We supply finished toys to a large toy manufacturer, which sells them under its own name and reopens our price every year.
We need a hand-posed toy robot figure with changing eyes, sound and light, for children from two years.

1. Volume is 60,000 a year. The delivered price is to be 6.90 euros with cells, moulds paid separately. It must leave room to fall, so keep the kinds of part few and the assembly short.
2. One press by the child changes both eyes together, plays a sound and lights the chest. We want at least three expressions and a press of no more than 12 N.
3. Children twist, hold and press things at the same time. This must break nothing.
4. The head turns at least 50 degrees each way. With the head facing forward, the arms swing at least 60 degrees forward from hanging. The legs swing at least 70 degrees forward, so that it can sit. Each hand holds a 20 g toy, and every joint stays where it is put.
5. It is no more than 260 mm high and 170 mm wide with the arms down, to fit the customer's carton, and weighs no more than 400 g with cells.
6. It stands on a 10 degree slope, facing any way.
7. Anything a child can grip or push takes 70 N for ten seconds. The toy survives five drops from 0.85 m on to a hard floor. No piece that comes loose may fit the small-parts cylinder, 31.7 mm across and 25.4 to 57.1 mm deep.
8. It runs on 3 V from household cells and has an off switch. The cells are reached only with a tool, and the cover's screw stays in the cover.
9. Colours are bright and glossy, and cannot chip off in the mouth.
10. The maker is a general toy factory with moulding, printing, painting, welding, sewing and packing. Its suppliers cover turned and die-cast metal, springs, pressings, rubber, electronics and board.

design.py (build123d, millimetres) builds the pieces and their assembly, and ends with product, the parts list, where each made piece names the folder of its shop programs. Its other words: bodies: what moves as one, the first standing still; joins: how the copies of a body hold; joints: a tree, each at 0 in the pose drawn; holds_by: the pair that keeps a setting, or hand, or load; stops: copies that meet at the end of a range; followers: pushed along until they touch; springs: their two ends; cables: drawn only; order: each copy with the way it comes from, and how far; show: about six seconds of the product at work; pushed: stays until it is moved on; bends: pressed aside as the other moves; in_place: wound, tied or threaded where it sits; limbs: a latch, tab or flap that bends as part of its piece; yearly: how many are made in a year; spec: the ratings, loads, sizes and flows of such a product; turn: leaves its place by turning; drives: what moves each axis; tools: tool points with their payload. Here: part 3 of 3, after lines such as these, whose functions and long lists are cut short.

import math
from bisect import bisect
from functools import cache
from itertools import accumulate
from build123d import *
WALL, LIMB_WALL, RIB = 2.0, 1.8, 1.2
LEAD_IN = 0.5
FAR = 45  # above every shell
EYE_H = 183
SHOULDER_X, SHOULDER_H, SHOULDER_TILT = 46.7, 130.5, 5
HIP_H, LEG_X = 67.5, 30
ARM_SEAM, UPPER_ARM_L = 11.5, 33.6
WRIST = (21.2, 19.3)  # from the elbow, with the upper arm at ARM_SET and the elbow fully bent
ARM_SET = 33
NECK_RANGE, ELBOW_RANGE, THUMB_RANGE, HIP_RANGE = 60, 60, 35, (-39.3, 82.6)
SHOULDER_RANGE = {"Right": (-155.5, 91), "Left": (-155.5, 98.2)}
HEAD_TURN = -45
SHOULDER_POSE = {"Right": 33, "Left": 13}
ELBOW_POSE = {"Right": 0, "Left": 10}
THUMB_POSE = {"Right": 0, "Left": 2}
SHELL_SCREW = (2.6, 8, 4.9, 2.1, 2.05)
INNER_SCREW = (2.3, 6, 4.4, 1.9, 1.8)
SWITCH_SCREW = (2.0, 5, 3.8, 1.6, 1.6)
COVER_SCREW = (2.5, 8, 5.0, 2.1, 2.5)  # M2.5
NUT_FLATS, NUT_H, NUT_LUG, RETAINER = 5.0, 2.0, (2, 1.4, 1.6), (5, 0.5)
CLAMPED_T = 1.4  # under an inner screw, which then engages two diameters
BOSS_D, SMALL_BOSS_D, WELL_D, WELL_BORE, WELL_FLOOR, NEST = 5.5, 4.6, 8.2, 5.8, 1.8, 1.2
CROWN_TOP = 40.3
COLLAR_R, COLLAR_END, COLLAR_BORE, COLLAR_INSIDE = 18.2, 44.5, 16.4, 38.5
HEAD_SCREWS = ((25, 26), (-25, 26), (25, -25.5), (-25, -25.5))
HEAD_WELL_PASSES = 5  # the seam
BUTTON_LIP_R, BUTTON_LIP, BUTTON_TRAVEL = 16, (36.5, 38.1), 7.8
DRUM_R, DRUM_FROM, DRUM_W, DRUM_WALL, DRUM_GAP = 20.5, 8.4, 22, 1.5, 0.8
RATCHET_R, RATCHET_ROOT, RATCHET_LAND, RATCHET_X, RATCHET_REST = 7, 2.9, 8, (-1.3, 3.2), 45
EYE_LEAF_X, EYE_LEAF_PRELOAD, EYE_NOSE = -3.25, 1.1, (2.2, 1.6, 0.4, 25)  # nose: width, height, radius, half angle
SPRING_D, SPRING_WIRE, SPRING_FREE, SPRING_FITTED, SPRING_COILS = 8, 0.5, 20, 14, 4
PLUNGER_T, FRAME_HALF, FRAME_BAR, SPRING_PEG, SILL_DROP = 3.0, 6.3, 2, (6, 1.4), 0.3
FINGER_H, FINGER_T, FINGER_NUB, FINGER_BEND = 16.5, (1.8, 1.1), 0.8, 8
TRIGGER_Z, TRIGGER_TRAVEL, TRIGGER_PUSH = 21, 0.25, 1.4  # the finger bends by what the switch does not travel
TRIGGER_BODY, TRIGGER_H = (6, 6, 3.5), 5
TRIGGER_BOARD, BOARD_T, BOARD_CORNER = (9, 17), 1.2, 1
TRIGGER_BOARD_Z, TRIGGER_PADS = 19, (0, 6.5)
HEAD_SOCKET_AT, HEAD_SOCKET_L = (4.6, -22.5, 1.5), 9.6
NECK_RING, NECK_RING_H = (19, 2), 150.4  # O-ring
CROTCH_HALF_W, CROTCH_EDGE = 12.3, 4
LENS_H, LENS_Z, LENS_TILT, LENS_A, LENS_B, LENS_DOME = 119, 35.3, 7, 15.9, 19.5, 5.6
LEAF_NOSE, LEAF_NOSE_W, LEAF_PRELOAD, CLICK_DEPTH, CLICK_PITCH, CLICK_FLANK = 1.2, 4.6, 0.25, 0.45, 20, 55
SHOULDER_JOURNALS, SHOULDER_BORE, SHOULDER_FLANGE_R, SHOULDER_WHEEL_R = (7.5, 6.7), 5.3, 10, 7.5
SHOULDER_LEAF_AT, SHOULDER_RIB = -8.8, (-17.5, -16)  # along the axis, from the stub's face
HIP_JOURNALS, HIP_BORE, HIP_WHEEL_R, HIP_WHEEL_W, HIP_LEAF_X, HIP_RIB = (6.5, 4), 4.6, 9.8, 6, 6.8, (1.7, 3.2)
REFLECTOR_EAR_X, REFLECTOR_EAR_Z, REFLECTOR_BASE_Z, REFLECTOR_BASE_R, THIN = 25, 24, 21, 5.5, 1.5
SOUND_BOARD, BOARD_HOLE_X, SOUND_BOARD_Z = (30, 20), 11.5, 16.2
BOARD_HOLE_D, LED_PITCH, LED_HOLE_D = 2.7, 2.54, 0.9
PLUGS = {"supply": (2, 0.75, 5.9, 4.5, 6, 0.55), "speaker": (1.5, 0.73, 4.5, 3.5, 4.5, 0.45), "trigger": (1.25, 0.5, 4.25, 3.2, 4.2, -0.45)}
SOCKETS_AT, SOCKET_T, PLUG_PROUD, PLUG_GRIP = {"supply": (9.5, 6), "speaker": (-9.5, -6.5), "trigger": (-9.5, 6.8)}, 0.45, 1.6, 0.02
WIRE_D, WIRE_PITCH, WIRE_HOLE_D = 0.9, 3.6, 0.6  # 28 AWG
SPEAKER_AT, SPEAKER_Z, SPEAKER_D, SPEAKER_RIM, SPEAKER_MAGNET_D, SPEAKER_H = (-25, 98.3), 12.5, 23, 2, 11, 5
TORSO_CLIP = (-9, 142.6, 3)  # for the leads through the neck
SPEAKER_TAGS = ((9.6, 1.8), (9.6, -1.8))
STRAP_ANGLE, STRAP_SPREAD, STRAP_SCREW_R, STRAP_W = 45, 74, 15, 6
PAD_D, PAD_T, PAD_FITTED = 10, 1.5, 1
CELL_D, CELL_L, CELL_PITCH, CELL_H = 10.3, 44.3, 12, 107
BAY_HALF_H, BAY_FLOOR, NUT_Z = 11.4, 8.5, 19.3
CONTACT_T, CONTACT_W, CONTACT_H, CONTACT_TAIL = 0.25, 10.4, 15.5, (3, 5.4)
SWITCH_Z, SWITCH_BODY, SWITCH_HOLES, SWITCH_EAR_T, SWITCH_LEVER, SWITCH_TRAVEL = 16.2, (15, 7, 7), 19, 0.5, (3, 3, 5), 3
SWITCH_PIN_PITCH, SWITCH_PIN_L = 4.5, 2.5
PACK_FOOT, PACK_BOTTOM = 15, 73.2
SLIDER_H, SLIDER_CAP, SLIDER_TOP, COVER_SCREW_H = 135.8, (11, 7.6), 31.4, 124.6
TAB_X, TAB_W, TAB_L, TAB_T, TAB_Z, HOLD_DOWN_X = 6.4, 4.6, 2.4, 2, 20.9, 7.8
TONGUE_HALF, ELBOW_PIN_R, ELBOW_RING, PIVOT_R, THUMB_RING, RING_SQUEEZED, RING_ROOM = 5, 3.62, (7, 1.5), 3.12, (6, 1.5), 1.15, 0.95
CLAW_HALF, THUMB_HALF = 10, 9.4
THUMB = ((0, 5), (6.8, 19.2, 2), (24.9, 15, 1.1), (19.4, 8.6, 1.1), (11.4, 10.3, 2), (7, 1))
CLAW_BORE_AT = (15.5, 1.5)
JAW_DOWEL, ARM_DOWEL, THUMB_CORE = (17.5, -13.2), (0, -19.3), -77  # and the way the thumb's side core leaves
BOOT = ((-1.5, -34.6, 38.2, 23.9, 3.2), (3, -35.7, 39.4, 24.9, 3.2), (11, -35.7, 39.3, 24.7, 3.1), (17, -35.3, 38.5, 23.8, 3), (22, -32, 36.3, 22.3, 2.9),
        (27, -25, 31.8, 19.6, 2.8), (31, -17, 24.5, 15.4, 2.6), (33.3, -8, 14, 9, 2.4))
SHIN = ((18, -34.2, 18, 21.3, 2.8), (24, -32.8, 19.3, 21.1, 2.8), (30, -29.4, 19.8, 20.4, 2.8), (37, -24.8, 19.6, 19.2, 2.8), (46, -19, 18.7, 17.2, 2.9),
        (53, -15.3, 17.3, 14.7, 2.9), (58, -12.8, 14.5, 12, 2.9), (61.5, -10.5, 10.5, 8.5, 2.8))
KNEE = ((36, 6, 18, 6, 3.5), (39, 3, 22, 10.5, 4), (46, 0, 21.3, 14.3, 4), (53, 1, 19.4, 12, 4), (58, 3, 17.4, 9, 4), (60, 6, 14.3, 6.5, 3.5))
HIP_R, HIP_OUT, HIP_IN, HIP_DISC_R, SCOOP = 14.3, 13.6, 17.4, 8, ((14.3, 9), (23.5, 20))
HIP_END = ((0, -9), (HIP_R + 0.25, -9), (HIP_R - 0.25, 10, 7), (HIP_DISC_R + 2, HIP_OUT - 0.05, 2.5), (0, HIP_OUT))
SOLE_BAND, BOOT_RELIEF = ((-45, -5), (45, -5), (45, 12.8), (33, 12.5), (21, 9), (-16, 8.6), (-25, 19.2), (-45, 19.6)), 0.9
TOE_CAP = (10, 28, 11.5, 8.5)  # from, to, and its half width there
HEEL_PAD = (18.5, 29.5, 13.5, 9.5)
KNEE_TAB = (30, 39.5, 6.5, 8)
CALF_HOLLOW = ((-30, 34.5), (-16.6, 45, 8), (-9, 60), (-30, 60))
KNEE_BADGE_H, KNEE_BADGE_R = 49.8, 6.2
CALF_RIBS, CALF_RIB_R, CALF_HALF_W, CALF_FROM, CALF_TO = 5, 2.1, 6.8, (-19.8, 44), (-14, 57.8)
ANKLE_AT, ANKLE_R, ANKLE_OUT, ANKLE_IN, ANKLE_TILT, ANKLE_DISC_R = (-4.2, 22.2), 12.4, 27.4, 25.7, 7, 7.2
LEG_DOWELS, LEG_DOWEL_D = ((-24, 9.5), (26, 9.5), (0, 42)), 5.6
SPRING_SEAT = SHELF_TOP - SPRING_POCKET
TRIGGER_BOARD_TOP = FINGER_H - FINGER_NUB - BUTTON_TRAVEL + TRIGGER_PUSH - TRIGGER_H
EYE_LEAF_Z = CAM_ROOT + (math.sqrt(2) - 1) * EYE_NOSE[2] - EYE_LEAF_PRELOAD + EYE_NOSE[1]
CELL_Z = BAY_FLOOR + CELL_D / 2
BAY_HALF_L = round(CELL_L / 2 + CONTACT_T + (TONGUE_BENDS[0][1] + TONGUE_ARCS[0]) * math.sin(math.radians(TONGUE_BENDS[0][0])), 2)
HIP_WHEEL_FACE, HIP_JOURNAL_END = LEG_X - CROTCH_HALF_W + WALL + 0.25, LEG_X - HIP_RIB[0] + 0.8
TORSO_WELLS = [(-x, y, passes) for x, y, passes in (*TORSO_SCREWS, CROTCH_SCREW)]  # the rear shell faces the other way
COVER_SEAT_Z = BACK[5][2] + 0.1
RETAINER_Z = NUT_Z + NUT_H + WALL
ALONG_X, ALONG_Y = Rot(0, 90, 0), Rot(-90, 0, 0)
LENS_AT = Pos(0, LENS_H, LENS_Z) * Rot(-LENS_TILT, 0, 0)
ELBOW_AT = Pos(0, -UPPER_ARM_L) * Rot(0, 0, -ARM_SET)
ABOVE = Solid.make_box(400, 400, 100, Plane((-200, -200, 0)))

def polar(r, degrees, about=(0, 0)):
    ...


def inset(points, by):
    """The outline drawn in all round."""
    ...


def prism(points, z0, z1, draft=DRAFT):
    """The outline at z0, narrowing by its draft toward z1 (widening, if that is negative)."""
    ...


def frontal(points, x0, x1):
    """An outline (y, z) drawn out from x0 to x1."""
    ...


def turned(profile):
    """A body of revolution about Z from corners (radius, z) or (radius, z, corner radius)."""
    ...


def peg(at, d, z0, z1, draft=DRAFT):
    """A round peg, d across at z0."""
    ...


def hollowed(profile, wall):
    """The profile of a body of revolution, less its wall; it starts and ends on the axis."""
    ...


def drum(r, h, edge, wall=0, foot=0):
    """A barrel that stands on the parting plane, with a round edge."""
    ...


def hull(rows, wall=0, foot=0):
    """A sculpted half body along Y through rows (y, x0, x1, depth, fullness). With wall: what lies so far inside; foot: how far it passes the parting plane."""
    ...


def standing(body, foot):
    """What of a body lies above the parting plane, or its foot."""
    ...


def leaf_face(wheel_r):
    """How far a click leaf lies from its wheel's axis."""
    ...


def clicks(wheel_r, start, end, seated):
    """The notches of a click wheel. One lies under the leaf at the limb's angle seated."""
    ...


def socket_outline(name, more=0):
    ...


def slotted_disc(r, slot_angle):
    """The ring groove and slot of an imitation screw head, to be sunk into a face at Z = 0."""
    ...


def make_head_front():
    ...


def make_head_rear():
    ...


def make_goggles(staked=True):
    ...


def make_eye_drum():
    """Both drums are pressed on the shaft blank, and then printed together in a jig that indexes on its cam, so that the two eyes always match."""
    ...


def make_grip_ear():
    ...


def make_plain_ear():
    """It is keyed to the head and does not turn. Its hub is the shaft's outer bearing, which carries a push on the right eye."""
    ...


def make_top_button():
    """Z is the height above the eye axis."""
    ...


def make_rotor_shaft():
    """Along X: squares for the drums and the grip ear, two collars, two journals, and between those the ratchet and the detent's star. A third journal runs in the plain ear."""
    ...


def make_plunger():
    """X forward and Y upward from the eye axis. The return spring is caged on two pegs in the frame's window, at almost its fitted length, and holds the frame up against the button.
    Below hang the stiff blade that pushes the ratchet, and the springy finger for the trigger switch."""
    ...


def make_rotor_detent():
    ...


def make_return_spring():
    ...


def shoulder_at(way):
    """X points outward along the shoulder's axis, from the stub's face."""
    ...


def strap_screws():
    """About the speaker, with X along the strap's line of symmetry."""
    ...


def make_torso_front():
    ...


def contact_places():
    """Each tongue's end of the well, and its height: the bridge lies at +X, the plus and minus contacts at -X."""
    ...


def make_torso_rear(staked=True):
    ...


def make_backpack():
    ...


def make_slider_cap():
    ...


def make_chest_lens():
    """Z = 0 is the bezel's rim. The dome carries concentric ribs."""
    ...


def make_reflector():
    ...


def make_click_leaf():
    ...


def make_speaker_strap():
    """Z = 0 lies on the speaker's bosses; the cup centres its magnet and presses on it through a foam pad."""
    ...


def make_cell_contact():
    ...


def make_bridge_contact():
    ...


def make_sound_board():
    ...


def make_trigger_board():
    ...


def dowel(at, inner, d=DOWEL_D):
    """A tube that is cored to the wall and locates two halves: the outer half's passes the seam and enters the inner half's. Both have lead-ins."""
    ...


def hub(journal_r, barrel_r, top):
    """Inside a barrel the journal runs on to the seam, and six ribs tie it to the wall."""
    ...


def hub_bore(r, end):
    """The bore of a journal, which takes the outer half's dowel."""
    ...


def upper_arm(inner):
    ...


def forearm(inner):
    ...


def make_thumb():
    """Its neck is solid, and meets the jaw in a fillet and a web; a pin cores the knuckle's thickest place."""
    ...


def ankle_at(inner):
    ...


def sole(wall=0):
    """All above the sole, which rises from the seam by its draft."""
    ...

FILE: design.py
def leg_form(inner, wall=0, foot=0):
    with BuildPart() as form:
        add([hull(SHIN, wall, foot), hull(KNEE, wall, foot)])
        # The hollow of the calf, and the pad in it that carries the ribs
        add(prism(inset(CALF_HOLLOW, -wall), -foot - 0.5, FAR / 2, -1), mode=Mode.SUBTRACT)
        pad = (CALF_FROM, (CALF_TO[0] + 2.5, CALF_TO[1] + 6), (CALF_TO[0] + 10, CALF_TO[1] + 2), (CALF_FROM[0] + 9, CALF_FROM[1] - 3))
        add(prism(inset(pad, wall), -foot, CALF_HALF_W - 0.2 - wall, 1))
        if not inner:
            (r0, z0), (r1, z1) = SCOOP
            add(Pos(0, HIP_H, -1.5 * wall) * turned(((0, z0), (r0 - 1, z0 - 1.2), (r1, z1), (0, z1))), mode=Mode.SUBTRACT)
        add(hull(BOOT, wall, foot) & sole(wall))
        add(Pos(0, HIP_H) * (drum(HIP_R, HIP_IN, 1.6, wall, foot) if inner else standing(turned(hollowed(HIP_END, wall)), foot)))
        with BuildPart() as ankle:
            add(peg(ANKLE_AT, 2 * (ANKLE_R + 0.5 - wall), 12, FAR, 2))
            split(bisect_by=Plane(ankle_at(inner)).offset(-wall), keep=Keep.BOTTOM)
            fillet(ankle.faces().sort_by(Axis.Z)[-1].edges(), max(2.2 - wall, 0.4))
    return form.part


def hip_journal():
    """From the barrel inward: outer journal, a click wheel that is also the retaining flange, inner journal."""
    (outer, inner), r, face = HIP_JOURNALS, HIP_WHEEL_R, HIP_WHEEL_FACE
    start, top, end = HIP_IN - 1, face + HIP_WHEEL_W, HIP_JOURNAL_END
    with BuildPart() as journal:
        add(turned(((0, start), (outer + 2, start), (outer + 2, HIP_IN), (outer, HIP_IN, 0.6), (outer, face), (r - LEAD_IN, face), (r, face + LEAD_IN),
                    (r - 0.07, top - 0.4), (r - 0.5, top), (r - 2.1, top), (r - 2.3, face + WALL, 0.5), (inner + 0.06, face + WALL, 0.5), (inner - 0.03, end - 0.4), (inner - 0.4, end),
                    (inner - 1.75, end), (inner - 1.6, face), (0, face))))
        add(clicks(r, face + LEAD_IN, top + 0.1, 0), mode=Mode.SUBTRACT)
    return journal.part


@cache
def leg(inner):
    tubes = [dowel(at, inner, LEG_DOWEL_D) for at in LEG_DOWELS] + ([] if inner else [dowel((0, HIP_H), inner, 2 * HIP_BORE - 0.1)])
    ribs = [Pos(0, HIP_H) * piece for piece in hub(HIP_JOURNALS[0], HIP_R, HIP_IN)] if inner else []
    patch = lambda y0, y1, w0, w1: ((y0, -1), (y1, -1), (y1, w1, 2), (y0, w0))
    calf = [[a + (b - a) * k / (CALF_RIBS - 1) for a, b in zip(CALF_FROM, CALF_TO)] for k in range(CALF_RIBS)]
    badge = [(KNEE_BADGE_H + u, max(v, 0) - (v < 0.1)) for u, v in (polar(KNEE_BADGE_R, angle) for angle in (0, 50, 130, 180))]
    with BuildPart() as half:
        add(leg_form(inner))
        add(hull(BOOT, -BOOT_RELIEF) & ((prism(SOLE_BAND, -1, FAR, 0) + frontal(patch(*TOE_CAP), 20, FAR)) & sole()))
        add(hull(SHIN, -BOOT_RELIEF) & frontal(patch(*HEEL_PAD), -FAR, -20))
        add(hull(SHIN, -1.6 * BOOT_RELIEF) & frontal(patch(*KNEE_TAB), 15, FAR))
        add(hull(KNEE, -0.5) & frontal(badge, 15, FAR))
        add([Pos(*at) * drum(CALF_RIB_R, CALF_HALF_W, 0.8) for at in calf])
        if not inner:
            add([ankle_at(inner) * slotted_disc(ANKLE_DISC_R, 55), Pos(0, HIP_H, HIP_OUT) * slotted_disc(HIP_DISC_R, -50)], mode=Mode.SUBTRACT)
        add(leg_form(inner, LIMB_WALL, 1).cut(*tubes, *ribs), mode=Mode.SUBTRACT)
        if inner:
            add(Pos(0, HIP_H) * hip_journal())
            add(Pos(0, HIP_H) * hub_bore(HIP_BORE, HIP_WHEEL_FACE), mode=Mode.SUBTRACT)
        else:
            add([tube - ABOVE for tube in tubes])
    return half.part


def mirrored(half):
    with BuildPart() as other:
        add(half.mirror(Plane.XY))
    return other.part


def make_right_upper_arm_outer():
    return upper_arm(False)


def make_right_upper_arm_inner():
    return mirrored(upper_arm(True))


def make_left_upper_arm_outer():
    return mirrored(upper_arm(False))


def make_left_upper_arm_inner():
    return upper_arm(True)


def make_right_forearm_outer():
    return forearm(False)


def make_right_forearm_inner():
    return mirrored(forearm(True))


def make_left_forearm_outer():
    return mirrored(forearm(False))


def make_left_forearm_inner():
    return forearm(True)


def make_right_leg_outer():
    return leg(False)


def make_right_leg_inner():
    return mirrored(leg(True))


def make_left_leg_outer():
    return mirrored(leg(False))


def make_left_leg_inner():
    return leg(True)


# Bought parts


def screw(sizes, pointed=True):
    d, length, head, high, _ = sizes
    with BuildPart() as part:
        add(turned(((0, -length), (0.1 * d if pointed else 0.38 * d, -length), (d / 2, -length + (0.8 * d if pointed else 0.3)), (d / 2, 0), (head / 2, 0), (head / 2, high, high / 2), (0, high))))
        with BuildSketch(Plane.XY.offset(high)):
            Rectangle(0.55 * head, 0.25 * d)
            Rectangle(0.25 * d, 0.55 * head)
        extrude(amount=-0.55 * high, mode=Mode.SUBTRACT)
    return part.part


def make_shell_screw():
    return screw(SHELL_SCREW)


def make_inner_screw():
    return screw(INNER_SCREW)


def make_switch_screw():
    return screw(SWITCH_SCREW)


def make_cover_screw():
    return screw(COVER_SCREW, pointed=False)


def make_nut():
    with BuildPart() as nut:
        with BuildSketch():
            RegularPolygon(NUT_FLATS / 2, 6, major_radius=False)
            Circle(COVER_SCREW[0] / 2, mode=Mode.SUBTRACT)
        extrude(amount=NUT_H)
    return nut.part


def make_retaining_washer():
    with BuildPart() as washer:
        with BuildSketch():
            Circle(RETAINER[0] / 2)
            Circle(COVER_SCREW[0] / 2, mode=Mode.SUBTRACT)
        extrude(amount=RETAINER[1])
    return washer.part


def make_foam_pad():
    with BuildPart() as foam:
        with BuildSketch():
            Circle(PAD_D / 2)
        extrude(amount=PAD_T)
    return foam.part


def o_ring(bore, cord):
    with BuildPart() as ring:
        Torus((bore + cord) / 2, cord / 2)
    return ring.part


def make_elbow_ring():
    return o_ring(*ELBOW_RING)


def make_thumb_ring():
    return o_ring(*THUMB_RING)


def make_neck_ring():
    return o_ring(*NECK_RING)


def make_cell():
    with BuildPart() as cell:
        add(turned(((0, 0), (CELL_D / 2, 0, 0.5), (CELL_D / 2, CELL_L - 1.2, 0.5), (1.85, CELL_L - 1.2), (1.85, CELL_L), (0, CELL_L))))
    return cell.part


def make_led():
    with BuildPart() as led:
        add(turned(((0, 0), (2.9, 0), (2.9, 1), (2.5, 1), (2.5, 8.6, 2.4), (0, 8.6))))
        with Locations((LED_PITCH / 2, 0, -2), (-LED_PITCH / 2, 0, -2)):
            Box(0.5, 0.5, 4)
    return led.part


def make_speaker():
    """Z = 0 is its front; the two solder tags lie on the back of the frame."""
    r, magnet = SPEAKER_D / 2, SPEAKER_MAGNET_D / 2
    with BuildPart() as speaker:
        add(turned(((0, -0.5), (4, -1.4), (r - 1.6, -0.5), (r - 1.6, 0), (r, 0), (r, -SPEAKER_RIM), (magnet + 1.2, -SPEAKER_RIM), (magnet, -SPEAKER_RIM - 0.9), (magnet, -SPEAKER_H), (0, -SPEAKER_H))))
        with Locations(*((*tag, -SPEAKER_RIM - 0.3) for tag in SPEAKER_TAGS)):
            Box(2, 2.4, 0.6)
    return speaker.part


def make_switch_body():
    length, width, depth = SWITCH_BODY
    with BuildPart() as body:
        with BuildSketch():
            RectangleRounded(SWITCH_HOLES + 4, width, 1)
            with GridLocations(SWITCH_HOLES, 0, 2, 1):
                Circle(SWITCH_SCREW[0] / 2 + 0.1, mode=Mode.SUBTRACT)
        extrude(amount=-SWITCH_EAR_T)
        Box(length, width, depth, align=(Align.CENTER, Align.CENTER, Align.MAX))
        with Locations(*((k * SWITCH_PIN_PITCH, 0, -depth - SWITCH_PIN_L / 2) for k in (-1, 0, 1))):
            Box(0.5, 1.4, SWITCH_PIN_L)
        Box(SWITCH_LEVER[0] + SWITCH_TRAVEL, SWITCH_LEVER[1] + 0.06, 4, mode=Mode.SUBTRACT)
    return body.part


def make_switch_lever():
    with BuildPart() as lever:
        with BuildSketch(Plane.XY.offset(-2)):
            Rectangle(*SWITCH_LEVER[:2])
        extrude(amount=SWITCH_LEVER[2] + 2)
    return lever.part


def plug_outline(name):
    """A plug's section, with the rib that keys it."""
    (x0, y0, _), _, (x1, y1, _), _ = socket_outline(name, -SOCKET_T)
    return (x0, y0), (x1, y0), (x1, y1), (0.5, y1), (0.5, y1 + SOCKET_T), (-0.5, y1 + SOCKET_T), (-0.5, y1), (x0, y1)


def socket(name, length=None):
    """Z = 0 is its mouth, which looks along -Z. With a length it hangs on leads; otherwise its two pins go through a board."""
    pitch, hole, _, _, height, offset = PLUGS[name]
    with BuildPart() as part:
        add(prism(socket_outline(name), 0, length or height, 0))
        add(prism(plug_outline(name), 0, height - 1.2, 0), mode=Mode.SUBTRACT)
        if not length:
            add([peg((way * pitch / 2, -offset), hole - 0.1, height, height + BOARD_T + 1.2, 0) for way in (1, -1)])
    return part.part


def plug(name):
    with BuildPart() as part:
        add([prism(inset(plug_outline(name), -PLUG_GRIP), 0, PLUGS[name][4] - 1.2, 0), prism(socket_outline(name, -0.1), -PLUG_PROUD, 0, 0)])
    return part.part


def make_supply_socket():
    return socket("supply")


def make_speaker_socket():
    return socket("speaker")


def make_trigger_socket():
    return socket("trigger")


def make_head_socket():
    return socket("trigger", HEAD_SOCKET_L)


def make_supply_plug():
    return plug("supply")


def make_speaker_plug():
    return plug("speaker")


def make_trigger_plug():
    return plug("trigger")


def make_trigger_body():
    with BuildPart() as body:
        Box(*TRIGGER_BODY, align=(Align.CENTER, Align.CENTER, Align.MIN))
        add(peg((0, 0), 3.6, TRIGGER_H - 3 - TRIGGER_TRAVEL, TRIGGER_H, 0), mode=Mode.SUBTRACT)
    return body.part


def make_trigger_key():
    with BuildPart() as key:
        add(peg((0, 0), 3.5, TRIGGER_H - 3, TRIGGER_H, 0))
    return key.part


# Where things lie

FRONT, SIDE, FLIP = Location(Plane.YZ), Location(Plane.XZ), Rot(180, 0, 0)
REAR = FRONT * Rot(0, 180, 0)
HEAD = Pos(0, 0, EYE_H) * Rot(0, 0, HEAD_TURN)
FACE_AT, SKULL_AT = HEAD * FRONT, HEAD * REAR
SIDES = {"Right": -1, "Left": 1}
UPPER = {side: Pos(0, way * SHOULDER_X, SHOULDER_H) * Rot(way * SHOULDER_TILT, 0, 0) * Pos(0, way * ARM_SEAM, 0) * SIDE * Rot(0, 0, SHOULDER_POSE[side]) for side, way in SIDES.items()}
FORE = {side: UPPER[side] * ELBOW_AT * Rot(0, 0, -ELBOW_POSE[side]) for side in SIDES}
THUMB_AT = {side: FORE[side] * Pos(*WRIST) * Rot(0, 0, THUMB_POSE[side]) for side in SIDES}
LEG = {side: Pos(0, way * LEG_X, 0) * SIDE for side, way in SIDES.items()}
TRIGGER_AT = FACE_AT * Pos(0, TRIGGER_BOARD_TOP, TRIGGER_Z) * ALONG_Y
TRIGGER_BOARD_AT = FACE_AT * Pos(0, TRIGGER_BOARD_TOP - BOARD_T, TRIGGER_BOARD_Z) * ALONG_Y
BOARD_AT = FRONT * Pos(0, LENS_H, SOUND_BOARD_Z)
SPEAKER = FRONT * Pos(*SPEAKER_AT, SPEAKER_Z) * Rot(0, 0, STRAP_ANGLE)
SWITCH = REAR * Pos(0, SLIDER_H, SWITCH_Z)
MOUTH = {name: BOARD_AT * Pos(x, y + PLUGS[name][5], -PLUGS[name][4]) for name, (x, y) in SOCKETS_AT.items()}
HEAD_MOUTH = FACE_AT * Pos(*HEAD_SOCKET_AT)


def contact_at(way, y):
    return REAR * Location(Plane((way * BAY_HALF_L, y, BAY_FLOOR), x_dir=(0, -way, 0), z_dir=(-way, 0, 0)))


def outward(way):
    """Z along the eye axis, to the head's left or right."""
    return FACE_AT * Rot(0, 90 * way, 0)


if __name__ == "__main__":
    shell_screw, inner_screw, switch_screw, click_leaf = make_shell_screw(), make_inner_screw(), make_switch_screw(), make_click_leaf()
    eye_drum, thumb, cell, cell_contact = make_eye_drum(), make_thumb(), make_cell(), make_cell_contact()
    elbow_ring, thumb_ring, trigger_plug = make_elbow_ring(), make_thumb_ring(), make_trigger_plug()
    assembly = Compound(children=[
        FRONT * make_torso_front(),  # Torso front-1
        REAR * make_torso_rear(),  # Torso rear-1
        *[REAR * Pos(x, y, NEST + WELL_FLOOR - passes) * shell_screw for x, y, passes in TORSO_WELLS],  # Torso screw
        FRONT * LENS_AT * make_chest_lens(),  # Chest lens-1
        FRONT * make_reflector(),  # Reflector-1
        *[FRONT * Pos(way * REFLECTOR_EAR_X, LENS_H, REFLECTOR_EAR_Z - CLAMPED_T) * FLIP * inner_screw for way in (1, -1)],  # Reflector screw
        BOARD_AT * make_sound_board(),  # Sound board-1
        BOARD_AT * Pos(0, 0, BOARD_T) * make_led(),  # LED-1
        *[BOARD_AT * Pos(way * BOARD_HOLE_X, 0) * FLIP * inner_screw for way in (1, -1)],  # Board screw
        MOUTH["supply"] * make_supply_socket(),  # Supply socket-1
        MOUTH["supply"] * make_supply_plug(),  # Supply plug-1
        MOUTH["speaker"] * make_speaker_socket(),  # Speaker socket-1
        MOUTH["speaker"] * make_speaker_plug(),  # Speaker plug-1
        MOUTH["trigger"] * make_trigger_socket(),  # Trigger socket-1
        HEAD_MOUTH * make_head_socket(),  # Head socket-1
        *[mouth * trigger_plug for mouth in (MOUTH["trigger"], HEAD_MOUTH)],  # Trigger plug
        SPEAKER * make_speaker(),  # Speaker-1
        SPEAKER * Pos(0, 0, -SPEAKER_H - PAD_FITTED) * make_foam_pad(),  # Foam pad-1
        SPEAKER * Pos(0, 0, -SPEAKER_RIM) * FLIP * make_speaker_strap(),  # Speaker strap-1
        *[SPEAKER * Pos(*at, -SPEAKER_RIM - CLAMPED_T) * FLIP * inner_screw for at in strap_screws()],  # Strap screw
        *[FRONT * shoulder_at(way) * Pos(SHOULDER_LEAF_AT, 0, leaf_face(SHOULDER_WHEEL_R)) * click_leaf for way in SIDES.values()],  # Click leaf
        *[FRONT * Pos(way * HIP_LEAF_X, HIP_H, leaf_face(HIP_WHEEL_R)) * click_leaf for way in SIDES.values()],  # Click leaf
        SWITCH * make_switch_body(),  # Slide switch body-1
        SWITCH * Pos(-SWITCH_TRAVEL / 2, 0) * make_switch_lever(),  # Slide switch lever-1
        *[SWITCH * Pos(way * SWITCH_HOLES / 2, 0, -SWITCH_EAR_T) * FLIP * switch_screw for way in (1, -1)],  # Switch screw
        REAR * Pos(-SWITCH_TRAVEL / 2, SLIDER_H) * make_slider_cap(),  # Slider cap-1
        contact_at(1, CELL_H) * make_bridge_contact(),  # Bridge contact-1
        *[contact_at(way, y) * cell_contact for way, y in contact_places() if way < 0],  # Cell contact
        *[REAR * Pos(up * CELL_L / 2, CELL_H + up * CELL_PITCH / 2, CELL_Z) * Rot(0, -90 * up, 0) * cell for up in (1, -1)],  # Cell
        REAR * make_backpack(),  # Backpack-1
        REAR * Pos(0, COVER_SCREW_H, COVER_SEAT_Z + THIN) * make_cover_screw(),  # Cover screw-1
        REAR * Pos(0, COVER_SCREW_H, RETAINER_Z) * make_retaining_washer(),  # Retaining washer-1
        REAR * Pos(0, COVER_SCREW_H, NUT_Z) * Rot(0, 0, 30) * make_nut(),  # Cover nut-1
        Pos(0, 0, NECK_RING_H) * make_neck_ring(),  # Neck ring-1
        FACE_AT * make_head_front(),  # Head front-1
        SKULL_AT * make_head_rear(),  # Head rear-1
        *[SKULL_AT * Pos(*at, NEST + WELL_FLOOR - HEAD_WELL_PASSES) * shell_screw for at in HEAD_SCREWS],  # Head screw
        FACE_AT * make_goggles(),  # Goggles-1
        FACE_AT * Rot(RATCHET_REST, 0, 0) * make_rotor_shaft(),  # Rotor shaft-1

        *[outward(way) * Pos(0, 0, DRUM_FROM) * eye_drum for way in (1, -1)],  # Eye drum
        outward(1) * Pos(0, 0, COLLAR_END) * make_grip_ear(),  # Grip ear-1
        outward(-1) * Pos(0, 0, COLLAR_END) * make_plain_ear(),  # Plain ear-1
        FACE_AT * Pos(EYE_LEAF_X, 0, EYE_LEAF_Z) * make_rotor_detent(),  # Rotor detent-1
        HEAD * Rot(0, 0, 90) * make_top_button(),  # Top button-1
        HEAD * SIDE * make_plunger(),  # Plunger-1
        HEAD * Pos(0, 0, SPRING_SEAT) * make_return_spring(),  # Return spring-1
        TRIGGER_BOARD_AT * make_trigger_board(),  # Trigger board-1
        TRIGGER_AT * make_trigger_body(),  # Trigger switch body-1
        TRIGGER_AT * make_trigger_key(),  # Trigger switch key-1
        UPPER["Right"] * make_right_upper_arm_outer(),  # Right upper arm outer-1
        UPPER["Right"] * make_right_upper_arm_inner(),  # Right upper arm inner-1
        UPPER["Left"] * make_left_upper_arm_outer(),  # Left upper arm outer-1
        UPPER["Left"] * make_left_upper_arm_inner(),  # Left upper arm inner-1
        FORE["Right"] * make_right_forearm_outer(),  # Right forearm outer-1
        FORE["Right"] * make_right_forearm_inner(),  # Right forearm inner-1
        FORE["Left"] * make_left_forearm_outer(),  # Left forearm outer-1
        FORE["Left"] * make_left_forearm_inner(),  # Left forearm inner-1
        *[THUMB_AT[side] * thumb for side in SIDES],  # Thumb
        *[FORE[side] * elbow_ring for side in SIDES],  # Elbow ring
        *[THUMB_AT[side] * thumb_ring for side in SIDES],  # Thumb ring
        *[FORE[side] * Pos(*WRIST) * Rot(90 - 90 * way, 0, 0) * Pos(0, 0, 1.1 + WELL_FLOOR) * shell_screw for side, way in SIDES.items()],  # Wrist screw
        LEG["Right"] * make_right_leg_outer(),  # Right leg outer-1
        LEG["Right"] * make_right_leg_inner(),  # Right leg inner-1
        LEG["Left"] * make_left_leg_outer(),  # Left leg outer-1
        LEG["Left"] * make_left_leg_inner(),  # Left leg inner-1
    ])


def spot(frame, *point):
    return [round(v, 3) for v in (frame * Pos(*point)).position]


def way_of(frame, *way):
    return [round(v, 5) for v in (frame * Pos(*way)).position - frame.position]


def made(colour, *names, material="ABS", **more):
    return {name: {"folder": name.lower().replace(" ", "_"), "material": material, "finish": colour, **more} for name in names}


def copies(name, count):
    return [f"{name}-{k + 1}" for k in range(count)]


def halves_of(side, limb):
    return [f"{side} {limb} outer-1", f"{side} {limb} inner-1"]


def put(what, way=None, travel=60):
    return {"put": [what] if isinstance(what, str) else what, **({"from": way, "travel": travel} if way else {})}


RED, BLUE, YELLOW, ORANGE, GREEN, WHITE = (f"{colour} plastic" for colour in ("#ee2b2b", "#45aaee", "#f8ec3c", "#fb6c14", "#66d62e", "#f4f0e6"))
FORWARD, BACKWARD, UP = [1, 0, 0], [-1, 0, 0], [0, 0, 1]
NAPE, HEAD_LEFT, HEAD_RIGHT = way_of(HEAD, -1, 0, 0), way_of(HEAD, 0, 1, 0), way_of(HEAD, 0, -1, 0)
SLIDE_SWITCH = "panel slide switch 1P2T, 23 x 7, holes 19 apart, 3 mm travel, 50 V 0.5 A"
TRIGGER_SWITCH = "tact switch PTS645, 6 x 6 x 5, 0.25 mm travel, 1.3 N, 12 V 50 mA"
CONNECTORS = {"Supply socket": "connector header JST B2B-PH-K, 2 pins, 2 A", "Supply plug": "crimp plug JST PHR-2, 2 A",
              "Speaker socket": "connector header JST B2B-ZR, 2 pins, 1 A", "Speaker plug": "crimp plug JST ZHR-2, 1 A",
              "Trigger socket": "connector header Molex PicoBlade 53047-0210, 2 pins, 1 A", "Trigger plug": "crimp plug Molex PicoBlade 51021-0200, 1 A",
              "Head socket": "wire-to-wire connector Molex PicoBlade 51047-0200, 1 A"}
NUMBERED = [(k + 1, side, side.lower(), way) for k, (side, way) in enumerate(SIDES.items())]


def limb_joints(k, side, name, way):
    axis = way_of(UPPER[side], 0, 0, 1)
    return [
        {"name": f"{name} shoulder", "type": "hinge", "on": "torso", "moves": f"{name} upper arm", "at": spot(UPPER[side], 0, 0, way * (ARM_SEAM + WALL / 2)), "axis": axis,
         "range": [end - SHOULDER_POSE[side] for end in SHOULDER_RANGE[side]], "holds_by": [f"Click leaf-{k}", f"{side} upper arm inner-1"], "after": {"neck": -HEAD_TURN}},
        {"name": f"{name} elbow", "type": "hinge", "on": f"{name} upper arm", "moves": f"{name} forearm", "at": spot(FORE[side], 0, 0, 0), "axis": axis,
         "range": [ELBOW_POSE[side] - ELBOW_RANGE, ELBOW_POSE[side]], "holds_by": [f"Elbow ring-{k}", f"{side} forearm outer-1"]},
        {"name": f"{name} thumb", "type": "hinge", "on": f"{name} forearm", "moves": f"{name} thumb", "at": spot(THUMB_AT[side], 0, 0, 0), "axis": axis,
         "range": [-THUMB_POSE[side], THUMB_RANGE - THUMB_POSE[side]], "holds_by": [f"Thumb ring-{k}", f"Thumb-{k}"]},
        {"name": f"{name} hip", "type": "hinge", "on": "torso", "moves": f"{name} leg", "at": [0, way * (CROTCH_HALF_W - WALL / 2), HIP_H], "axis": [0, -1, 0], "range": list(HIP_RANGE),
         "holds_by": [f"Click leaf-{k + 2}", f"{side} leg inner-1"], "lifted": True, "after": {f"{name} shoulder": ARM_SET + CLICK_PITCH - SHOULDER_POSE[side]}}]


def limb_stops(k, side, name, way):
    """Shoulders and hips have no lugs to break: the arm ends its swing at the ear, and the leg at the torso."""
    ear, elbow, thumb = "Grip ear-1" if way > 0 else "Plain ear-1", [f"{side} forearm outer-1", f"{side} upper arm outer-1"], [f"Thumb-{k}", f"{side} forearm outer-1"]
    ends = [([f"{side} forearm inner-1", ear], [f"Thumb-{k}", ear]), (elbow, elbow), (thumb, thumb), ([f"{side} leg inner-1", "Torso rear-1"], [f"{side} leg inner-1", "Torso front-1"])]
    return [{"joint": joint["name"], "at": end, "between": pair} for joint, pairs in zip(limb_joints(k, side, name, way), ends) for end, pair in zip(joint["range"], pairs)]


def limb_steps(k, side, name, way):
    inward = way_of(UPPER[side], 0, 0, way)
    return [
        {"group": f"{name} upper arm", "steps": [put(f"{side} upper arm outer-1"), put(f"Elbow ring-{k}", inward), put(f"{side} upper arm inner-1", inward)]},
        {"group": f"{name} arm", "steps": [put(f"{side} forearm outer-1"), put(f"@{name} upper arm", inward), put(f"Thumb ring-{k}", inward), put(f"Thumb-{k}", inward),
                                           put(f"{side} forearm inner-1", inward), put(f"Wrist screw-{k}", inward)]},
        {"group": f"{name} leg", "steps": [put(f"{side} leg outer-1"), put(f"{side} leg inner-1", [0, -way, 0])]}]


def wire(colour, *points):
    """A lead through points (body, frame, place, way)."""
    return {"d": WIRE_D, "finish": f"{colour} plastic", "through": [[body, spot(frame, *at), way_of(frame, *Vector(way).normalized())] for body, frame, at, way in points]}


def plugged(mouth, name, pin, into, body="torso"):
    """A lead's end in way 1 or 2 of a plug."""
    return body, mouth, ((pin - 1.5) * PLUGS[name][0], 0, -PLUG_PROUD), (0, 0, 1 if into else -1)


def tail(up):
    """A lead's start on the bent tail of the upper (plus) or lower (minus) contact."""
    return "torso", contact_at(-1, CELL_H + up * CELL_PITCH / 2), (0, -LIMB_WALL - CONTACT_T, 2.5), (0, -1, 0)


def switch_pin(k, into):
    return "torso", SWITCH, (k * SWITCH_PIN_PITCH, 0, -SWITCH_BODY[2] - SWITCH_PIN_L), (0, 0, 1 if into else -1)


def loose(at, way):
    return "torso", Pos(), at, way


def neck_lead(pin):
    side = 2 * pin - 3
    beside = side * (WIRE_D / 2 - 0.08)
    return wire("yellow", plugged(MOUTH["trigger"], "trigger", pin, False), loose((3.5, side - 12, 130), (-0.3, -0.5, 1)), loose((4, side - 15, 137), (0, 0, 1)),
                ("torso", FRONT * Pos(*TORSO_CLIP), (0, -beside, 1.3), (1, 0, 0)), loose((-1, side - 1, NECK_RING_H), UP), ("head", FACE_AT, (side - 2, -20, -1), (0, 1, 0)),
                ("head", FACE_AT, (side, -12, -7), (0.3, 0, -1)), ("head", FACE_AT, (side + 3, -17, -12), (0.3, -1, 0)), plugged(HEAD_MOUTH, "trigger", pin, True, "head"))


def trigger_lead(pin):
    side = 2 * pin - 3
    return wire("yellow", ("head", HEAD_MOUTH, (side * PLUGS["trigger"][0] / 2, 0, HEAD_SOCKET_L), (0, 0, 1)), ("head", HEAD_MOUTH, (side * 0.6, 4.5, HEAD_SOCKET_L + 4.5), (0, 1, 0)),
                ("head", FACE_AT, (side + 1, -7, 14), (-0.2, 1, -0.2)), ("head", TRIGGER_BOARD_AT, (side * WIRE_PITCH / 2, TRIGGER_PADS[1], 0), UP))


def speaker_lead(pin):
    return wire("white", plugged(MOUTH["speaker"], "speaker", pin, False), loose((4.5 - pin, -13.5, 109 - pin), (0, -1, -0.8)),
                ("torso", SPEAKER, (*SPEAKER_TAGS[pin - 1], -SPEAKER_RIM - 0.6), (0, 0, 1)))


product = {
    "name": "Toddler's toy robot with changing eyes, sound and light",
    "yearly": 60000,
    "pieces": {
        **made(RED, "Torso front"),
        **made(RED, "Torso rear", set=True),
        **made(BLUE, "Head front", "Head rear", "Backpack"),
        **made(YELLOW, "Grip ear", "Plain ear", "Slider cap"),
        **made(YELLOW, "Goggles", set=True),
        **made(ORANGE, "Top button", "Thumb", *(f"{side} {half}" for side in SIDES for half in ("upper arm inner", "forearm outer", "forearm inner"))),
        **made(ORANGE, *(f"{side} upper arm outer" for side in SIDES), set=True),
        **made(GREEN, *(f"{side} leg inner" for side in SIDES)),
        **made(GREEN, *(f"{side} leg outer" for side in SIDES), set=True),
        **made(WHITE, "Eye drum", "Speaker strap"),
        **made("clear", "Chest lens", material="PC"),
        **made("chrome", "Reflector"),
        **made(WHITE, "Rotor shaft", "Plunger", material="acetal (POM)"),
        **made(WHITE, "Click leaf", "Rotor detent", material="acetal (POM)", flexible=True),
        **made("nickel", "Return spring", material="spring steel"),
        **made("nickel", "Cell contact", "Bridge contact", material="spring steel", flexible=True, set=True),
        **made("green plastic", "Sound board", "Trigger board", material="FR4"),
        **{name: {"bought": "TAPPING 2.6x8"} for name in ("Torso screw", "Head screw", "Wrist screw")},
        **{name: {"bought": "TAPPING 2.3x6"} for name in ("Reflector screw", "Board screw", "Strap screw")},
        "Switch screw": {"bought": "TAPPING 2x5"},
        "Cover screw": {"bought": "ISO7045 M2.5x8"},
        "Cover nut": {"bought": "ISO4032 M2.5"},
        "Retaining washer": {"bought": "captive-screw washer for M2.5, nylon, 5 x 0.5", "finish": "white plastic", "material": "PA6", "grams": 0.01},
        "Foam pad": {"bought": "self-adhesive foam pad 10 x 1.5", "finish": "black rubber", "material": "foam", "grams": 0.02},
        # Friction rings: the neck's is squeezed 15 % and greased, the others 22 % and dry
        "Neck ring": {"bought": "ORING 19x2"},
        "Elbow ring": {"bought": "ORING 7x1.5"},
        "Thumb ring": {"bought": "ORING 6x1.5"},
        "Cell": {"bought": "CELL AAA"},
        "LED": {"bought": "LED 5"},
        "Speaker": {"bought": "speaker 23 mm, 8 ohm 0.5 W", "finish": "black plastic", "material": "steel", "grams": 3.5},
        **{name: {"bought": kind, "finish": "white plastic", "material": "PA6", "grams": 0.1} for name, kind in CONNECTORS.items()},
        "Slide switch body": {"bought": SLIDE_SWITCH, "finish": "zinc steel", "material": "steel", "grams": 1},
        "Slide switch lever": {"bought": SLIDE_SWITCH, "finish": "black plastic", "material": "PA6", "grams": 0.1},
        "Trigger switch body": {"bought": TRIGGER_SWITCH, "finish": "black plastic", "material": "PA6", "grams": 0.2},
        "Trigger switch key": {"bought": TRIGGER_SWITCH, "finish": "white plastic", "material": "PA6", "grams": 0.05},
    },
    "bodies": {
        "torso": ["Torso front-1"],
        "head": ["Head front-1", "Head rear-1", *copies("Head screw", 4), "Goggles-1", "Rotor detent-1", "Return spring-1", "Trigger board-1", "Trigger switch body-1",
                 "Plain ear-1", "Head socket-1", "Trigger plug-2"],
        "eyes": ["Rotor shaft-1", *copies("Eye drum", 2), "Grip ear-1"],
        "button": ["Top button-1", "Plunger-1"],
        "trigger": ["Trigger switch key-1"],
        "slider": ["Slider cap-1", "Slide switch lever-1"],
        **{f"{name} upper arm": [*halves_of(side, "upper arm"), f"Elbow ring-{k}"] for k, side, name, _ in NUMBERED},
        **{f"{name} forearm": [*halves_of(side, "forearm"), f"Thumb ring-{k}", f"Wrist screw-{k}"] for k, side, name, _ in NUMBERED},
        **{f"{name} thumb": [f"Thumb-{k}"] for k, _, name, _ in NUMBERED},
        **{f"{name} leg": halves_of(side, "leg") for _, side, name, _ in NUMBERED},
    },
    "joins": [
        # Ultrasonic welds: the outer halves are moulded with energy directors, which melt into the seam. The forearms are solvent cemented, with their elbow pins
        *([*halves_of(side, limb), "weld"] for side in SIDES for limb in ("upper arm", "leg")),
        *([*halves_of(side, "forearm"), "glue"] for side in SIDES),
        ["Goggles-1", "Head front-1", "stake"],
        # These two fits only locate: the spring holds the plunger in the button, and its flange keeps the cap on the lever
        ["Plunger-1", "Top button-1", "press"],
        ["Slide switch lever-1", "Slider cap-1", "press"],
        ["Torso rear-1", "Cover nut-1", "stake"],
        ["Foam pad-1", "Speaker strap-1", "glue"],
        # The contacts' tails are bent over under the well, not upset
        *([contact, "Torso rear-1", "stake"] for contact in ("Bridge contact-1", *copies("Cell contact", 2))),
        ["LED-1", "Sound board-1", "solder"],
        ["Trigger switch body-1", "Trigger board-1", "solder"],
        ["Trigger board-1", "Head front-1", "glue"],
        *([drum, "Rotor shaft-1", "press"] for drum in copies("Eye drum", 2)),
        *([f"{name} socket-1", "Sound board-1", "solder"] for name in ("Supply", "Speaker", "Trigger")),
        ["Head socket-1", "Head front-1", "glue"],
        # The plugs hold by the grip of their contacts
        *([f"{name} plug-1", f"{name} socket-1", "press"] for name in ("Supply", "Speaker", "Trigger")),
        ["Trigger plug-2", "Head socket-1", "press"],
    ],
    "joints": [
        {"name": "neck", "type": "hinge", "on": "torso", "moves": "head", "at": [0, 0, NECK_RING_H], "axis": UP, "range": [-NECK_RANGE - HEAD_TURN, NECK_RANGE - HEAD_TURN],
         "holds_by": ["Neck ring-1", "Head front-1"]},
        {"name": "button", "type": "slide", "on": "head", "moves": "button", "at": spot(HEAD, 0, 0, CROWN_TOP), "axis": [0, 0, -1], "range": [0, BUTTON_TRAVEL]},
        {"name": "eyes", "type": "hinge", "on": "head", "moves": "eyes", "at": spot(HEAD, 0, 0, 0), "axis": HEAD_RIGHT, "holds_by": ["Rotor detent-1", "Rotor shaft-1"]},
        {"name": "trigger", "type": "slide", "on": "head", "moves": "trigger", "at": spot(TRIGGER_AT, 0, 0, TRIGGER_BODY[2]), "axis": [0, 0, -1], "range": [0, TRIGGER_TRAVEL]},
        {"name": "power", "type": "slide", "on": "torso", "moves": "slider", "at": spot(SWITCH, -SWITCH_TRAVEL / 2, 0, 0), "axis": [0, -1, 0], "range": [0, SWITCH_TRAVEL],
         "holds_by": ["Slide switch body-1", "Slide switch lever-1"]},
        *(joint for limb in NUMBERED for joint in limb_joints(*limb)),
    ],
    "drives": [],  # posed by hand: it has no motor
    "tools": [{"on": f"{side} forearm outer-1", "at": spot(FORE[side] * Pos(*WRIST), *CLAW_BORE_AT, 0), "payload_kg": 0.02} for side in SIDES],
    "stops": [
        *({"joint": "neck", "at": way * NECK_RANGE - HEAD_TURN, "between": ["Head front-1", "Torso rear-1"]} for way in (1, -1)),
        {"joint": "button", "at": BUTTON_TRAVEL, "between": ["Top button-1", "Head front-1"]},
        *(stop for limb in NUMBERED for stop in limb_stops(*limb)),
    ],
    # The blade turns the ratchet 68 degrees, well past the star's point at 45. The next tooth then leans on the blade's side until the button rises, and the detent ends the quarter turn.
    # Nothing in this drive flexes: if the grip ear is held fast, blade, tooth and shaft bear the full push and the button stops. Star, ratchet and journals are greased.
    # The finger closes the trigger switch after the point is passed and before the button's lip lands on the shelf, and bends by the rest of the stroke.
    "limbs": [{"name": "finger", "of": "Plunger-1", "box": [[FRAME_HALF + 1, FINGER_H - 2, -PLUNGER_T], [TRIGGER_Z + 2, FINGER_H + 4, PLUNGER_T]],
               "at": spot(HEAD * SIDE, FRAME_HALF + 1, FINGER_H + FINGER_T[0] / 2, 0), "axis": HEAD_RIGHT, "range": [0, FINGER_BEND]}],
    "followers": [{"joint": "eyes", "between": ["Rotor shaft-1", "Plunger-1"], "pushed": True},
                  {"joint": "trigger", "between": ["Trigger switch key-1", "finger"], "toward": -1},
                  {"joint": "finger", "between": ["finger", "Trigger switch key-1"], "toward": -1}],
    "bends": [["Rotor detent-1", "Rotor shaft-1"], *([f"Click leaf-{k + more}", f"{side} {limb} inner-1"] for k, side, _, _ in NUMBERED for more, limb in ((0, "upper arm"), (2, "leg")))],
    "springs": [{"copy": "Return spring-1", "from": ["head", spot(HEAD, 0, 0, SPRING_SEAT)], "to": ["button", spot(HEAD, 0, 0, SPRING_SEAT + SPRING_FITTED)]}],
    # One rail: 3 V from two AAA cells in series, 0.2 A while it plays and 0.35 A at the peaks. The slide switch cuts its plus lead and is the only stop;
    # behind it a resettable fuse and a diode on the board guard against a short and reversed cells.
    # The voice chip on the sound board drives the LED and, through a transistor, the speaker (white leads). The trigger switch wakes it through the yellow leads:
    # a pair from its board to the socket in the head, and a harness with a plug at each end that twists in the neck's bore, above a clip. The limbs carry no wires.
    # Each soldered end is made on the bench, within one group; groups meet only at plugs. The supply leads hang in loops, so that the opened shells can lie side by side.
    # A dab of hot glue relieves each soldered end; it is not drawn
    "cables": [
        wire("red", tail(1), loose((0, 15, 124), (0, -0.6, 1)), loose((0, 4, 134), (-0.2, -1, 0.5)), switch_pin(0, True)),
        wire("red", switch_pin(1, False), loose((0, 1, 128), (0.1, 0.3, -1)), loose((0, 3, 104), (0, 0, -1)), loose((0, 9, 98), (0, 1, 0)), loose((0, 15, 104), UP),
             loose((1, 10, 120), (0.2, -0.3, 1)), plugged(MOUTH["supply"], "supply", 1, True)),
        wire("black", tail(-1), loose((0, 19, 97), (0.3, -0.3, -1)), loose((6, 18, 92), (1, 0, 0)), loose((11, 20, 98), UP), loose((4, 19, 113), (-0.3, -0.3, 1)), loose((2, 13, 122), (0.2, -0.6, 1)),
             plugged(MOUTH["supply"], "supply", 2, True)),
        *(lead(pin) for lead in (speaker_lead, neck_lead, trigger_lead) for pin in (1, 2)),
    ],
    "order": [
        *(step for limb in NUMBERED for step in limb_steps(*limb)),
        {"group": "light", "steps": [put("Sound board-1"), put("LED-1", FORWARD), put(["Supply socket-1", "Speaker socket-1", "Trigger socket-1"], BACKWARD),
                                     put("Reflector-1", FORWARD), put(copies("Board screw", 2), BACKWARD)]},
        {"group": "strap", "steps": [put("Speaker strap-1"), put("Foam pad-1", FORWARD)]},
        {"group": "back", "steps": [put("Torso rear-1"), put("Cover nut-1", FORWARD), put("Slider cap-1", FORWARD), put(["Slide switch body-1", "Slide switch lever-1"], FORWARD),
                                    put(copies("Switch screw", 2), FORWARD), put(["Bridge contact-1", *copies("Cell contact", 2)], BACKWARD)]},
        {"group": "eyes", "steps": [put("Rotor shaft-1"), put("Eye drum-1", HEAD_LEFT), put("Eye drum-2", HEAD_RIGHT), put("Grip ear-1", HEAD_LEFT), put("Plain ear-1", HEAD_RIGHT)]},
        {"group": "button", "steps": [put("Plunger-1"), put("Return spring-1", HEAD_LEFT, 30), put("Top button-1", UP)]},
        {"group": "trigger", "steps": [put("Trigger board-1"), put(["Trigger switch body-1", "Trigger switch key-1"], UP, 20)]},
        {"group": "face", "steps": [put("Head front-1"), put("Goggles-1", way_of(HEAD, 1, 0, 0)), put("@trigger", NAPE), put("Head socket-1", NAPE),
                                    put("Rotor detent-1", NAPE), put("@button", NAPE), put("@eyes", NAPE)]},
        put("Torso front-1"), {"put": ["Chest lens-1"], "path": [way_of(FRONT * LENS_AT, 0, 0, -8), [-60, 0, 0]]}, put("@light", BACKWARD), put(copies("Reflector screw", 2), BACKWARD),
        put("Speaker-1", BACKWARD), put("@strap", BACKWARD), put(copies("Strap screw", 2), BACKWARD), put(copies("Click leaf", 4), BACKWARD),
        *(put(f"@{name} {limb}", BACKWARD, 120) for limb in ("leg", "arm") for _, _, name, _ in NUMBERED),
        put(["Speaker plug-1", "Trigger plug-1", "Supply plug-1"], BACKWARD), put("@back", BACKWARD), put(copies("Torso screw", 5), BACKWARD),
        {"put": ["Neck ring-1"], "in_place": "opened"},  # it is a closed ring, passed over the harness's free plug and stretched over the neck's flange
        put("@face", way_of(HEAD, 1, 0, 0), 100), put("Trigger plug-2", NAPE), put("Head rear-1", NAPE, 80), put(copies("Head screw", 4), NAPE),
        put(copies("Cell", 2), BACKWARD), put("Retaining washer-1", BACKWARD),
        {"put": ["Backpack-1"], "turn": {"at": spot(REAR, 0, PACK_BOTTOM, TAB_Z + 2), "axis": [0, -1, 0], "angle": 15}, "path": [[-1.2, 0, 2.4], [-40, 0, 0]]},
        put("Cover screw-1", BACKWARD),
    ],
    "show": [
        {"move": {"power": SWITCH_TRAVEL, "neck": -HEAD_TURN}, "seconds": 0.5},
        {"move": {"button": BUTTON_TRAVEL, "right shoulder": 2 * CLICK_PITCH, "left shoulder": -3 * CLICK_PITCH, "right elbow": -45, "left elbow": -30, "right thumb": 30, "left thumb": 30},
         "seconds": 3, "steady": True},
        {"light": True, "seconds": 0.3},
        {"move": {"button": 0}, "seconds": 0.1},
        {"move": {"right thumb": 0, "left thumb": 0, "right hip": 2 * CLICK_PITCH, "neck": 45 - HEAD_TURN}, "seconds": 0.7},
        {"move": {"right hip": 0, "left hip": 2 * CLICK_PITCH, "right shoulder": -2 * CLICK_PITCH, "left shoulder": 3 * CLICK_PITCH, "right elbow": 0, "left elbow": 0}, "seconds": 0.9},
        {"move": {"left hip": 0, "right shoulder": 0, "left shoulder": 0, "neck": 0}, "seconds": 0.8},
    ],
    "spec": {"size": [None, 150, 235], "grams": 320, "volts": 3,
             "loads": [{"on": "Chest lens-1", "newtons": 70, "way": BACKWARD}, {"joint": "button", "newtons": 70}, {"on": "Grip ear-1", "newtons": 70, "way": HEAD_LEFT},
                       {"on": "Right forearm outer-1", "newtons": 70, "way": way_of(FORE["Right"], 0, 0, 1), "at": spot(FORE["Right"] * Pos(*WRIST), *JAW_DOWEL, CLAW_HALF)},
                       {"on": "Thumb-2", "newtons": 70, "way": way_of(FORE["Left"], 0, 0, -1), "at": spot(THUMB_AT["Left"], *THUMB[3][:2], 0)}]},
}
